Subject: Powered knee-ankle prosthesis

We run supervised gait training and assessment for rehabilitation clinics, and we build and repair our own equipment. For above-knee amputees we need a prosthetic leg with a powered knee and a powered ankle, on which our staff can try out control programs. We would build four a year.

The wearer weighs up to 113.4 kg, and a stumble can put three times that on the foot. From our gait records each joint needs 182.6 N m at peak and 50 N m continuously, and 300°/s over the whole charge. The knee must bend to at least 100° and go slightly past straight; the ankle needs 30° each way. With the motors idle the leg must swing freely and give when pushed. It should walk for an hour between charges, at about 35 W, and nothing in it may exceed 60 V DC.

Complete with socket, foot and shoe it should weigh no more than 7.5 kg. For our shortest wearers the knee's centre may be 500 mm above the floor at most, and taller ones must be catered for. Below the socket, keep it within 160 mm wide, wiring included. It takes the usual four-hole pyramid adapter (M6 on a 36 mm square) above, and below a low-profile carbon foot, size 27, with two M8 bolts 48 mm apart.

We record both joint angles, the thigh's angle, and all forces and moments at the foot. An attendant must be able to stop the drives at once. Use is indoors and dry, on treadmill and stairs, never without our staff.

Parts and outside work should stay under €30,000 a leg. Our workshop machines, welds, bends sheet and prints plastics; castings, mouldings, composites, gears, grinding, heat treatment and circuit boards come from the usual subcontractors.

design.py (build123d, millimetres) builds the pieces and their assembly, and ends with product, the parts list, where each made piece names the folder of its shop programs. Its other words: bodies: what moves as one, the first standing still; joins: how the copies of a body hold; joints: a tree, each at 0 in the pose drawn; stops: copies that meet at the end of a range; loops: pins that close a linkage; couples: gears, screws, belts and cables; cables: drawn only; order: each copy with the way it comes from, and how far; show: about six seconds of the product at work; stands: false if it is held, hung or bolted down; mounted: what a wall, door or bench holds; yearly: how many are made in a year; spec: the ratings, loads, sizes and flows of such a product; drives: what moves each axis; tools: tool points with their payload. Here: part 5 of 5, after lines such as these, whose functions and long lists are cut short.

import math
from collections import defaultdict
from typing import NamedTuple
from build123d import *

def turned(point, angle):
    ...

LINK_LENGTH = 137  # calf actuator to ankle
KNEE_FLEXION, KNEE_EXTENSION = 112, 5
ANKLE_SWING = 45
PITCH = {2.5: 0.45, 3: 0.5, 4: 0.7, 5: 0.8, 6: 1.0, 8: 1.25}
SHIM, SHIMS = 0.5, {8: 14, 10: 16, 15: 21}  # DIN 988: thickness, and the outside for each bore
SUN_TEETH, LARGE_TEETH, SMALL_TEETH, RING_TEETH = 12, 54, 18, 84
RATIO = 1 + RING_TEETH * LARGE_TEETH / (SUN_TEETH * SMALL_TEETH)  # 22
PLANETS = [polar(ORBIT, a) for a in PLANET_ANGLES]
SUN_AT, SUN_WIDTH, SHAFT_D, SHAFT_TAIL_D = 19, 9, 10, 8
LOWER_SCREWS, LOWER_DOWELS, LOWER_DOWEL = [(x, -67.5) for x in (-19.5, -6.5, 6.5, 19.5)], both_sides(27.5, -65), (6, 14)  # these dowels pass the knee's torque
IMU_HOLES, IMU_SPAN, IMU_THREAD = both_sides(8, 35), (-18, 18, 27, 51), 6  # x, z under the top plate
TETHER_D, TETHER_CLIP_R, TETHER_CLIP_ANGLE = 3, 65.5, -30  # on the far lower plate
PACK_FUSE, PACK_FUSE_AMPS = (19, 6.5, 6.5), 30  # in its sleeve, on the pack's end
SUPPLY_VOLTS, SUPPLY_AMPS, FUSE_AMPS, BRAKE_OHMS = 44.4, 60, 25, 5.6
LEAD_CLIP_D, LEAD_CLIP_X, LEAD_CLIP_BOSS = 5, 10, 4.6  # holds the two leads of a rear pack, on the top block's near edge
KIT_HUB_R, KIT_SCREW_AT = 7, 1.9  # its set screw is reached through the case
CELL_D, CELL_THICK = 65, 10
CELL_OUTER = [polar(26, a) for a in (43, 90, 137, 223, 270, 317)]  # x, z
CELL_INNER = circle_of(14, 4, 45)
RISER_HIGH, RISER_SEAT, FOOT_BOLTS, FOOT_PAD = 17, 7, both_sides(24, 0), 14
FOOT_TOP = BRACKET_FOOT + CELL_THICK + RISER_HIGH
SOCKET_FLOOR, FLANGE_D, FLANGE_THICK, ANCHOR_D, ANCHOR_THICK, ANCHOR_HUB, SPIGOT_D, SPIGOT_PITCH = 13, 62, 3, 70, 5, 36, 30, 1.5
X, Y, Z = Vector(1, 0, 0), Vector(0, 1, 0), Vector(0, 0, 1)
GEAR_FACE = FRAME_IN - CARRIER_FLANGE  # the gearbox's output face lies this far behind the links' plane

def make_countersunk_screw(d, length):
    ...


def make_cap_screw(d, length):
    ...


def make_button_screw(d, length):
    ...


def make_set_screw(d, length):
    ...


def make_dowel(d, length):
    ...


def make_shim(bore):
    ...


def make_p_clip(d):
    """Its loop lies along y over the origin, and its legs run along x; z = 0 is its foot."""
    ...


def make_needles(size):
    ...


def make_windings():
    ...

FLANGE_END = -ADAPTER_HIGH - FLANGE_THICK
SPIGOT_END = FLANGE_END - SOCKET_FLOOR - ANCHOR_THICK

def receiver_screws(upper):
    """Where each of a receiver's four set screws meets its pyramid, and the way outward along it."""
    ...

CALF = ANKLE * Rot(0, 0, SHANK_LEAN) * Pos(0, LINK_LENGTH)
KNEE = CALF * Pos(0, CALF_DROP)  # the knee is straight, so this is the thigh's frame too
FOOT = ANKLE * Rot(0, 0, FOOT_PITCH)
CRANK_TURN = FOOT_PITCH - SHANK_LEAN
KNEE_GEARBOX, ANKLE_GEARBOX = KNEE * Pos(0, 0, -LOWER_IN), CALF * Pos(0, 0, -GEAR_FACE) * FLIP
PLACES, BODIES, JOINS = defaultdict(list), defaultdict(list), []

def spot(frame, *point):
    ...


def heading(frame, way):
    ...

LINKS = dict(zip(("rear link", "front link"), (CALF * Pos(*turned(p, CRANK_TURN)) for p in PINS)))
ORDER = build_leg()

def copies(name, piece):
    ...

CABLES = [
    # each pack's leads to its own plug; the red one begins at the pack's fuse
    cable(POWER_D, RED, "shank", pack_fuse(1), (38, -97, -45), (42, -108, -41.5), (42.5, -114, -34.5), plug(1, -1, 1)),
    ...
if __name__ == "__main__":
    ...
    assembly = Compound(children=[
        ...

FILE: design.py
        *copies("Link bearing needles", make_needles("HN1010")),  # Link bearing needles
        *copies("Shim 8", make_shim(8)),  # Shim 8
        *copies("Shim 10", make_shim(10)),  # Shim 10
        *copies("Shim 15", make_shim(15)),  # Shim 15
        *copies("P-clip 3", make_p_clip(TETHER_D)),  # P-clip 3
        *copies("P-clip 5", make_p_clip(LEAD_CLIP_D)),  # P-clip 5
        *copies("Stator windings", make_windings()),  # Stator windings
        *copies("Button screw M2.5x8", make_button_screw(2.5, 8)),  # Button screw M2.5x8
        *copies("Button screw M2.5x10", make_button_screw(2.5, 10)),  # Button screw M2.5x10
        *copies("Button screw M2.5x12", make_button_screw(2.5, 12)),  # Button screw M2.5x12
        *copies("Button screw M3x4", make_button_screw(3, 4)),  # Button screw M3x4
        *copies("Button screw M3x6", make_button_screw(3, 6)),  # Button screw M3x6
        *copies("Button screw M3x8", make_button_screw(3, 8)),  # Button screw M3x8
        *copies("Button screw M3x10", make_button_screw(3, 10)),  # Button screw M3x10
        *copies("Button screw M3x12", make_button_screw(3, 12)),  # Button screw M3x12
        *copies("Button screw M4x8", make_button_screw(4, 8)),  # Button screw M4x8
        *copies("Button screw M4x10", make_button_screw(4, 10)),  # Button screw M4x10
        *copies("Button screw M4x16", make_button_screw(4, 16)),  # Button screw M4x16
        *copies("Button screw M8x25", make_button_screw(8, 25)),  # Button screw M8x25
        *copies("Cap screw M2.5x8", make_cap_screw(2.5, 8)),  # Cap screw M2.5x8
        *copies("Cap screw M2.5x10", make_cap_screw(2.5, 10)),  # Cap screw M2.5x10
        *copies("Cap screw M3x8", make_cap_screw(3, 8)),  # Cap screw M3x8
        *copies("Cap screw M3x40", make_cap_screw(3, 40)),  # Cap screw M3x40
        *copies("Cap screw M5x20", make_cap_screw(5, 20)),  # Cap screw M5x20
        *copies("Cap screw M6x18", make_cap_screw(6, 18)),  # Cap screw M6x18
        *copies("Countersunk screw M2.5x10", make_countersunk_screw(2.5, 10)),  # Countersunk screw M2.5x10
        *copies("Countersunk screw M2.5x14", make_countersunk_screw(2.5, 14)),  # Countersunk screw M2.5x14
        *copies("Countersunk screw M3x6", make_countersunk_screw(3, 6)),  # Countersunk screw M3x6
        *copies("Countersunk screw M3x10", make_countersunk_screw(3, 10)),  # Countersunk screw M3x10
        *copies("Countersunk screw M3x14", make_countersunk_screw(3, 14)),  # Countersunk screw M3x14
        *copies("Countersunk screw M3x16", make_countersunk_screw(3, 16)),  # Countersunk screw M3x16
        *copies("Countersunk screw M4x10", make_countersunk_screw(4, 10)),  # Countersunk screw M4x10
        *copies("Countersunk screw M4x12", make_countersunk_screw(4, 12)),  # Countersunk screw M4x12
        *copies("Countersunk screw M4x16", make_countersunk_screw(4, 16)),  # Countersunk screw M4x16
        *copies("Countersunk screw M5x12", make_countersunk_screw(5, 12)),  # Countersunk screw M5x12
        *copies("Countersunk screw M5x16", make_countersunk_screw(5, 16)),  # Countersunk screw M5x16
        *copies("Countersunk screw M5x20", make_countersunk_screw(5, 20)),  # Countersunk screw M5x20
        *copies("Countersunk screw M6x12", make_countersunk_screw(6, 12)),  # Countersunk screw M6x12
        *copies("Countersunk screw M6x14", make_countersunk_screw(6, 14)),  # Countersunk screw M6x14
        *copies("Dowel 3x8", make_dowel(3, 8)),  # Dowel 3x8
        *copies("Dowel 4x10", make_dowel(4, 10)),  # Dowel 4x10
        *copies("Dowel 5x8", make_dowel(5, 8)),  # Dowel 5x8
        *copies("Dowel 5x10", make_dowel(5, 10)),  # Dowel 5x10
        *copies("Dowel 6x14", make_dowel(6, 14)),  # Dowel 6x14
        *copies("Set screw M3x3", make_set_screw(3, 3)),  # Set screw M3x3
        *copies("Set screw M8x12", make_set_screw(8, 12)),  # Set screw M8x12
        *copies("Set screw M8x16", make_set_screw(8, 16)),  # Set screw M8x16
        *copies("Set screw M8x35", make_set_screw(8, 35)),  # Set screw M8x35
    ])


# ================================================================ the product
ALUMINIUM, STAINLESS = "aluminium 7075-T6", "stainless steel 303"
GEAR_STEEL, RACE_STEEL = "case-hardening steel 16MnCr5", "bearing steel 100Cr6"
RING_STEEL = "alloy steel 42CrMo4"  # bought quenched and tempered to 30 HRC, and cut so
BLACK, SILVER, PRINTED = "#18181a anodised", "aluminium", "black plastic"
MADE = {
    (ALUMINIUM, BLACK): ["Top plate", "Bottom plate", "Upper bar", "Lower bar", "Near upper plate", "Far upper plate", "Near lower plate", "Far lower plate", "Knee ring housing", "Rear ring",
                         "Knee motor mount", "Top block", "Near frame", "Far frame", "Foot bracket"],
    (ALUMINIUM, SILVER): ["Output carrier", "Rear carrier", "Post", "Motor cover", "Rotor hub", "Axle cap", "Link pin cap", "Tube clamp", "Crank", "Link", "Foot adapter", "Pylon"],
    (GEAR_STEEL, "steel"): ["Large planet", "Small planet", "Knee sun shaft", "Ankle sun shaft", "Link pin"],
    (RING_STEEL, "steel"): ["Ring gear", "Ankle pin"],
    (RACE_STEEL, "steel"): ["Crank pin"],
    (STAINLESS, "stainless steel"): ["Short sleeve", "Knee sleeve", "Long sleeve", "Knee axle"],
    ("ABS", PRINTED): ["Near side cap", "Far side cap", "Battery holder", "Battery lid", "Lattice bracket", "Calf motor cover", "Calf gear cover", "Amplifier cover"],
    ("ABS", "#3c3c40 plastic"): ["Front cover"],
    ("PA12", PRINTED): ["Socket", "Gear guard"],
    ("PA12", "light grey plastic"): ["Cable tray", "Cable guide"],
    ("rubber NR", "black rubber"): ["Flexion bumper", "Extension bumper"],
    ("foam", "dark grey rubber"): ["Battery pad"],
    ("FR4", "green"): ["Interface board"],
}
MOTOR = "frameless torque motor 85 x 26, bore 51, 48 V 11 A 410 W, 2.6 N m, Hall sensors, two Pt1000"
THIN = "thin section bearing 101.6 x 114.3 x 6.35, four-point contact, 7.5 kN"
NEEDLE = "full-complement drawn cup needle bearing HN0808, 8 x 12 x 8, 6.7 kN static"
LINK_NEEDLE = "full-complement drawn cup needle bearing HN1010, 10 x 14 x 10, 11 kN static"
PIVOT = "sealed needle bearing with inner ring NA4900-2RS, 10 x 22 x 14, 8 kN static"
SWIVEL = "maintenance-free spherical plain bearing GE10C, 10 x 19 x 9, 20 kN static"
DRIVER = "servo driver 10 to 95 V, 17.6 A, 35.2 A peak, with safe torque off"
CONTROLLER_NAME = "embedded controller board with FPGA, 12 V 5 W"
KNEE_ENCODER, ANKLE_ENCODER = "optical encoder kit 4096 cycles with index, 2 inch disc and reader, 5 V", "hollow-shaft optical encoder 5000 cycles with index, own bearings and set screw, 35 mm, 5 V"
SHOE = "running shoe, 290 long"


def bought(name, material, finish, grams, threads=()):
    entry = {"bought": name, "material": material, "finish": finish, "grams": grams}
    if threads:
        entry["threads"] = [{"male": False, "d": d, "pitch": PITCH[d], "from": list(start), "to": list(end)} for d, start, end in threads]
    return entry


PIECES = {name: {"folder": name.lower().replace(" ", "_"), "material": material, "finish": finish} for (material, finish), names in MADE.items() for name in names}
PIECES |= {f"{joint} motor housing": {"folder": "motor_housing", "material": ALUMINIUM, "finish": finish} for joint, finish in (("Knee", SILVER), ("Ankle", BLACK))}
PIECES |= {name: {"bought": f"{standard} {name.split()[-1]}"} for name in PLACES
           for kind, standard in (("Countersunk screw", "ISO10642"), ("Cap screw", "ISO4762"), ("Button screw", "ISO7380"), ("Set screw", "ISO4026")) if name.startswith(kind)}
PIECES |= {f"Dowel {d}x{length}": bought(f"hardened dowel pin {d} m6 x {length}, steel, ISO 8734", "hardened steel", "ground steel", round(0.0061 * d * d * length, 2)) for d, length in ((3, 8), (4, 10), (5, 8), (5, 10), LOWER_DOWEL)}
PIECES |= {f"Bearing 6800 {ring} ring": {"bought": "BEARING 6800"} for ring in ("inner", "outer")}
PIECES |= {f"Bearing 6900 {ring} ring": bought("full-complement ball bearing 10 x 22 x 6, sealed, 2.1 kN static", "bearing steel", "ground steel", grams) for ring, grams in (("inner", 3), ("outer", 7))}
PIECES |= {f"Shim {bore}": bought(f"shim ring {bore} x {outside} x {SHIM}, steel, DIN 988", "spring steel", "bright steel", round(0.0062 * SHIM * (outside ** 2 - bore ** 2), 2)) for bore, outside in SHIMS.items()}
PIECES |= {f"Connector {kind}": bought(f"{kind} board socket with its plug, keyed, {amps}", "PA6", "#e6be5a plastic" if kind.startswith("XT") else "white plastic", grams)
           for kind, amps, grams in (("XT60 upright", "30 A, 60 A peak", 7), ("XT60 level", "30 A, 60 A peak", 7), ("XT30 level", "15 A", 2.5), ("XH6 upright", "3 A", 1.2), ("PH2 level", "2 A", 0.3),
                                     ("GH4 upright", "1 A", 0.3), ("GH5 upright", "1 A", 0.3), ("GH4 level", "1 A", 0.3), ("GH2 level", "1 A", 0.2), ("GH8 level", "1 A", 0.45),
                                     ("PHD16 level", "3 A", 1.3), ("PHD22 level", "3 A", 1.8))}
PIECES |= {f"P-clip {d}": bought(f"nylon P-clip {d} mm, 10 wide, M4, black", "PA6", "black plastic", grams) for d, grams in ((TETHER_D, 0.5), (LEAD_CLIP_D, 0.6))}
PIECES["Set screw M8x35"]["finish"] = "blackened steel"
for bright in ("Button screw M2.5x10", "Button screw M2.5x12", "Countersunk screw M4x10"):  # on the calf's motor cover, the near side cap and the axle caps
    PIECES[bright]["finish"] = "stainless steel"
PIECES |= {
    "Insert M3": {"bought": "INSERT M3x4"},
    "Key": bought("parallel key DIN6885 A 3 x 3 x 16, quenched and tempered", RING_STEEL, "bright steel", 1.08),
    "Planet key": bought("parallel key DIN6885 A 3 x 3 x 8, quenched and tempered", RING_STEEL, "bright steel", 0.52),
    "Cable tie": bought("cable tie 2.5 x 100, nylon, black", "PA6", "black plastic", 0.2),
    "Large washer M4": bought("large or penny washer ISO7093 M4, 12 x 1, zinc steel", "steel", "zinc steel", 0.8),
    "Board spacer": bought("round spacer M3 x 3, bore 3.2, outside 6, nylon", "PA6", "white plastic", 0.07),
    "Carrier bearing outer ring": bought(THIN, "bearing steel", "ground steel", 32.9),
    "Carrier bearing inner ring": bought(THIN, "bearing steel", "ground steel", 31.1),
    "Carrier bearing balls": bought(THIN, "steel balls in a brass cage", "brass", 9.3),
    "Needle bearing cup": bought(NEEDLE, "case-hardened sheet steel", "bright steel", 1.49),
    "Needle bearing needles": bought(NEEDLE, RACE_STEEL, "bright steel", 1.7),
    "Link bearing cup": bought(LINK_NEEDLE, "case-hardened sheet steel", "bright steel", 2),
    "Link bearing needles": bought(LINK_NEEDLE, RACE_STEEL, "bright steel", 2.7),
    "Ankle bearing outer ring": bought(PIVOT, "bearing steel", "ground steel", 17),
    "Ankle bearing inner ring": bought(PIVOT, "bearing steel", "ground steel", 8),
    "Near knee bearing outer ring": bought(SWIVEL, "bearing steel", "ground steel", 4.5),
    "Near knee bearing inner ring": bought(SWIVEL, "bearing steel", "ground steel", 7.2),
    "Brake resistor": bought(f"thick-film resistor {BRAKE_OHMS} ohm 200 W, 500 W for 5 s, SOT-227", "epoxy on copper", "black plastic", 30),
    "Thermal cut-out": bought("bimetal thermal cut-out, opens at 75 C, 48 V 0.5 A, TO-220", "plastic on copper", "black plastic", 1.5),
    "Stator": bought(MOTOR, "laminated silicon steel", "steel", 280),
    "Stator windings": bought(MOTOR, "copper, potted", "copper", 150),
    "Rotor": bought(MOTOR, "steel ring with neodymium magnets", "nickel", 160),
    "Knee encoder reader": bought(KNEE_ENCODER, "plastic", "black plastic", 6),
    "Knee encoder disc": bought(KNEE_ENCODER, "aluminium hub, film disc", "aluminium", 4),
    "Ankle encoder case": bought(ANKLE_ENCODER, "plastic", "dark grey plastic", 16),
    "Ankle encoder disc": bought(ANKLE_ENCODER, "aluminium hub, film disc", "aluminium", 4, [(3, (0, -KIT_HUB_R, KIT_SCREW_AT), (0, -SHAFT_TAIL_D / 2, KIT_SCREW_AT))]),
    "Driver base": bought(DRIVER, "aluminium", "aluminium", 8.2),
    "Driver boards": bought(DRIVER, "FR4", "dark green plastic", 14),
    "Controller board": bought(CONTROLLER_NAME, "FR4", "#14281e plastic", 45),
    "Controller parts": bought(CONTROLLER_NAME, "plastic", "black plastic", 30),
    "Thigh sensor": bought("inertial measurement unit, 5 V", "aluminium", "#3c3c78 paint", 16.5, [(2.5, (*p, 0), (*p, IMU_THREAD)) for p in IMU_HOLES]),
    "Amplifier": bought("six-channel load cell amplifier board, 5 V", "FR4", "green plastic", 12),
    "Load cell": bought("six-axis load cell 65 x 10, 5000 N, 200 N m", "stainless steel", "stainless steel", 190,
                        [(5, (*p, CELL_THICK), (*p, 0)) for p in CELL_OUTER] + [(6, (*p, 0), (*p, CELL_THICK)) for p in CELL_INNER]),
    "Battery": bought("lithium polymer battery pack 3S 11.1 V 870 mAh 70C, with balance lead and thermistor", "lithium polymer", "#a0a4b4 plastic", 75),
    "Pack fuse": bought(f"time-lag fuse {PACK_FUSE_AMPS} A 125 V DC, breaks 1000 A, 5.3 x 16, in a heat-shrink sleeve", "ceramic", "black plastic", 1.8),
    "Power plug": bought("XT60 power plug and socket, mated, 30 A, 60 A peak", "PA6", "#e6be5a plastic", 7),
    "Stop switch": bought("hand-held pendant stop switch, latching, two normally closed contacts, 24 V 1 A", "ABS", "#c0281e plastic", 25),
    "Pyramid": bought("prosthetic four-hole pyramid adapter, M6 on 36 square", "titanium", "titanium", 60),
    "Double adapter": bought("prosthetic double adapter, two pyramid receivers, 64 long", "aluminium", "titanium", 110, [(8, tip + way * start, tip + way * end) for upper, start, end in ((False, 11.4, 2.6), (True, 15, 5)) for tip, way in receiver_screws(upper)]),
    "Socket adapter": bought("prosthetic socket adapter with pyramid, 62 flange and M30 x 1.5 spigot", "titanium", "titanium", 125)
    | {"threads": [{"male": True, "d": SPIGOT_D, "pitch": SPIGOT_PITCH, "from": [0, 0, FLANGE_END], "to": [0, 0, SPIGOT_END]}]},
    "Socket anchor": bought("prosthetic socket anchor plate 70 x 5 with hexagon hub, M30 x 1.5", "aluminium", "aluminium", 57)
    | {"threads": [{"male": False, "d": SPIGOT_D, "pitch": SPIGOT_PITCH, "from": [0, 0, -SOCKET_FLOOR], "to": [0, 0, ANCHOR_THICK]}]},
    "Valve": bought("prosthetic socket suction valve", "aluminium", "aluminium", 20),
    "Carbon foot": bought("low-profile prosthetic foot, size 27", "carbon fibre", "black plastic", 300),
    "Foot shell": bought("cosmetic foot shell, size 27", "polyurethane foam", "#c8a070 plastic", 220),
    "Shoe upper": bought(SHOE, "fabric", "black fabric", 130),
    "Shoe sole": bought(SHOE, "rubber", "#282828 rubber", 230),
}

ACROSS = heading(KNEE, Z)
JOINTS = [{"name": "knee", "type": "hinge", "on": "thigh", "moves": "shank", "at": spot(KNEE, 0, 0, 0), "axis": heading(KNEE, -Z), "range": [-KNEE_EXTENSION, KNEE_FLEXION], "lifted": True},
          {"name": "ankle", "type": "hinge", "on": "shank", "moves": "foot", "at": spot(FOOT, 0, 0, 0), "axis": ACROSS, "range": [-ANKLE_SWING - CRANK_TURN, ANKLE_SWING - CRANK_TURN], "lifted": True,
           "after": {"knee": 0}},
          {"name": "crank", "type": "hinge", "on": "shank", "moves": "crank", "at": spot(CALF, 0, 0, -GEAR_FACE), "axis": ACROSS}]
JOINTS += [{"name": body, "type": "hinge", "on": "foot", "moves": body, "at": spot(place, 0, -LINK_LENGTH, 0), "axis": ACROSS} for body, place in LINKS.items()]
COUPLES = []
for number, (joint, frame, turn, fixed, carrier, drive) in enumerate((("knee", KNEE_GEARBOX, 0, "thigh", "shank", "knee"), ("ankle", ANKLE_GEARBOX, -CRANK_TURN, "shank", "crank", "crank"))):
    axis = heading(frame, -Z)
    JOINTS.append({"name": f"{joint} rotor", "type": "hinge", "on": fixed, "moves": f"{joint} rotor", "at": spot(frame, 0, 0, SUN_AT), "axis": axis})
    for k, centre in enumerate(PLANETS):
        name = f"{joint} planet {k + 1}"
        JOINTS.append({"name": name, "type": "hinge", "on": carrier, "moves": name, "at": spot(frame, *turned(centre, turn), SUN_AT), "axis": axis})
        COUPLES.append({"follows": name, "drive": drive, "ratio": -RING_TEETH / SMALL_TEETH, "between": [f"Small planet-{3 * number + k + 1}", f"Ring gear-{number + 1}"]})
        # The sun's turn is taken against the housing and the planet's against the carrier, so this ratio is not the pair's own 54:12
        COUPLES.append({"follows": f"{joint} rotor", "drive": name, "ratio": -RATIO * SMALL_TEETH / RING_TEETH, "between": [f"{joint.title()} sun shaft-1", f"Large planet-{3 * number + k + 1}"]})

MOTOR_TORQUE, MOTOR_PEAK, MOTOR_RPM = 2.6, 8.3, 1500  # the speed is that at 48 V; the packs give 49.8 V full and 44.4 V half spent
LEG_GRAMS, WEARER_KG = 7100, 113.4
FITTING_GRAMS = 1400

product = {
    "name": "Powered knee-ankle prosthesis",
    "yearly": 4,
    "pieces": PIECES,
    "bodies": {"thigh": BODIES["thigh"], **BODIES},
    "joins": JOINS,  # the other screws in metal get medium thread-locker too, which is not listed
    "joints": JOINTS,
    "loops": [{"between": [body, "crank"], "at": spot(place, 0, 0, 0), "axis": ACROSS} for body, place in LINKS.items()],
    "couples": COUPLES,
    "stops": [{"joint": "knee", "at": KNEE_FLEXION, "between": ["Flexion bumper-2", "Flexion bumper-1"]},
              {"joint": "knee", "at": -KNEE_EXTENSION, "between": ["Lower bar-1", "Extension bumper-1"]},
              *({"joint": "ankle", "at": side * ANKLE_SWING - CRANK_TURN, "between": ["Crank-1", "Top block-1"]} for side in (-1, 1))],
    "drives": [{"joint": joint, "by": [f"Stator-{k + 1}", f"Rotor-{k + 1}"], "rated": round(MOTOR_TORQUE * RATIO, 1), "peak": round(MOTOR_PEAK * RATIO, 1), "speed": round(6 * MOTOR_RPM / RATIO)} for k, joint in enumerate(("knee", "ankle"))],
    "tools": [{"on": "Carbon foot-1", "at": spot(FOOT, 0, -FOOT_TOP - FOOT_PAD, 0), "payload_kg": 0}],
    # 44.4 V, 30 A, 60 A peak: four 3S packs in series by a harness to the board. Each has a 30 A fuse at its plus tab, ahead of every lead, and its own XT60 plug; the two outside the near truss are the disconnect.
    # Charging: the packs stay in the leg. With the disconnect open, four isolated balance channels charge them to 4.15 V a cell through the board's charge socket, by the balance leads; each tap has a 2 A fuse.
    # Drivers (17.6 A, 35.2 A peak): each has a 25 A fuse and an XT60 outlet on the board, and three phase wires to its motor (11 A). The controller keeps their sum under 60 A. There are no brakes.
    # The pair across the knee is fine-stranded 16 AWG in FEP, for 26 A. All four leads there roll in a closed channel, on nine diameters' radius or more.
    # Braking current goes to the packs or the other joint. Above 50.2 V (4.18 V a cell), or sooner when the controller asks, a chopper with a 10 A fuse dumps up to 450 W in the brake resistor (white pair).
    # A second switch in series opens after 2.4 s of that, above 200 W on average, or when the thermal cut-out (thin white pair) reaches 75 C; the controller is told, and stops regenerating.
    # 12 V, 0.5 A: converter on the board, white cable to the controller. 5 V, 0.5 A: converter on the board, to ankle encoder, thigh sensor, amplifier and stop loop. Both share a 2 A fuse.
    # Cell voltages and pack thermistors: each pack's blue balance lead has its own socket, and each tap reaches the board's converter through 470 kilohms.
    # Hall sensors and Pt1000: white cable from each stator to its driver. Knee encoder: to the knee driver, whose count goes down the knee harness.
    # Ankle encoder: to the board, which hands it to the ankle driver's harness and to the controller. Thigh sensor: its own lead to the board.
    # Load cell: black cable to the amplifier; amplifier: blue cable to the board's serial bus.
    # Controller: one black cable from the board, with both torque commands (pulled to zero), both drivers' fault lines, heartbeat, arming and all sensor lines.
    # Stop switch: on the tether from the board; its two contacts break both feed and return of the drivers' safe-torque-off inputs. The controller reads it through an optocoupler with a pull-down.
    # A latch on the board passes that feed only once the controller has armed it. Power-up, a stop, or 20 ms without a heartbeat clears the latch, so the drives never restart by themselves.
    "cables": CABLES,
    "order": ORDER,
    "stands": False,
    "mounted": ["Socket-1", "Stop switch-1"],  # the wearer's thigh holds the one, the handrail the other
    "show": [{"move": {"knee": 16, "ankle": 12}, "seconds": 0.7},
             {"move": {"knee": 40, "ankle": 14}, "seconds": 0.6},
             {"move": {"knee": 60, "ankle": -20}, "seconds": 0.6},
             {"move": {"knee": 68, "ankle": 14}, "seconds": 0.6},
             {"move": {"knee": 0, "ankle": 12}, "seconds": 0.9},
             {"move": {"knee": 100, "ankle": 25}, "seconds": 1.4},
             {"move": {"knee": 0, "ankle": 12}, "seconds": 1.1},
             {"move": {"ankle": 0}, "seconds": 0.3}],
    "spec": {"grams": LEG_GRAMS + FITTING_GRAMS, "volts": SUPPLY_VOLTS, "watts": 35, "run_hours": 1,
             "loads": [{"on": "Carbon foot-1", "newtons": round(3 * 9.81 * WEARER_KG), "way": heading(KNEE, Y), "at": spot(FOOT, 0, -FOOT_TOP - FOOT_PAD, 0)},
                       *({"joint": joint, "newton_metres": round(MOTOR_PEAK * RATIO, 1)} for joint in ("knee", "ankle"))]},
}
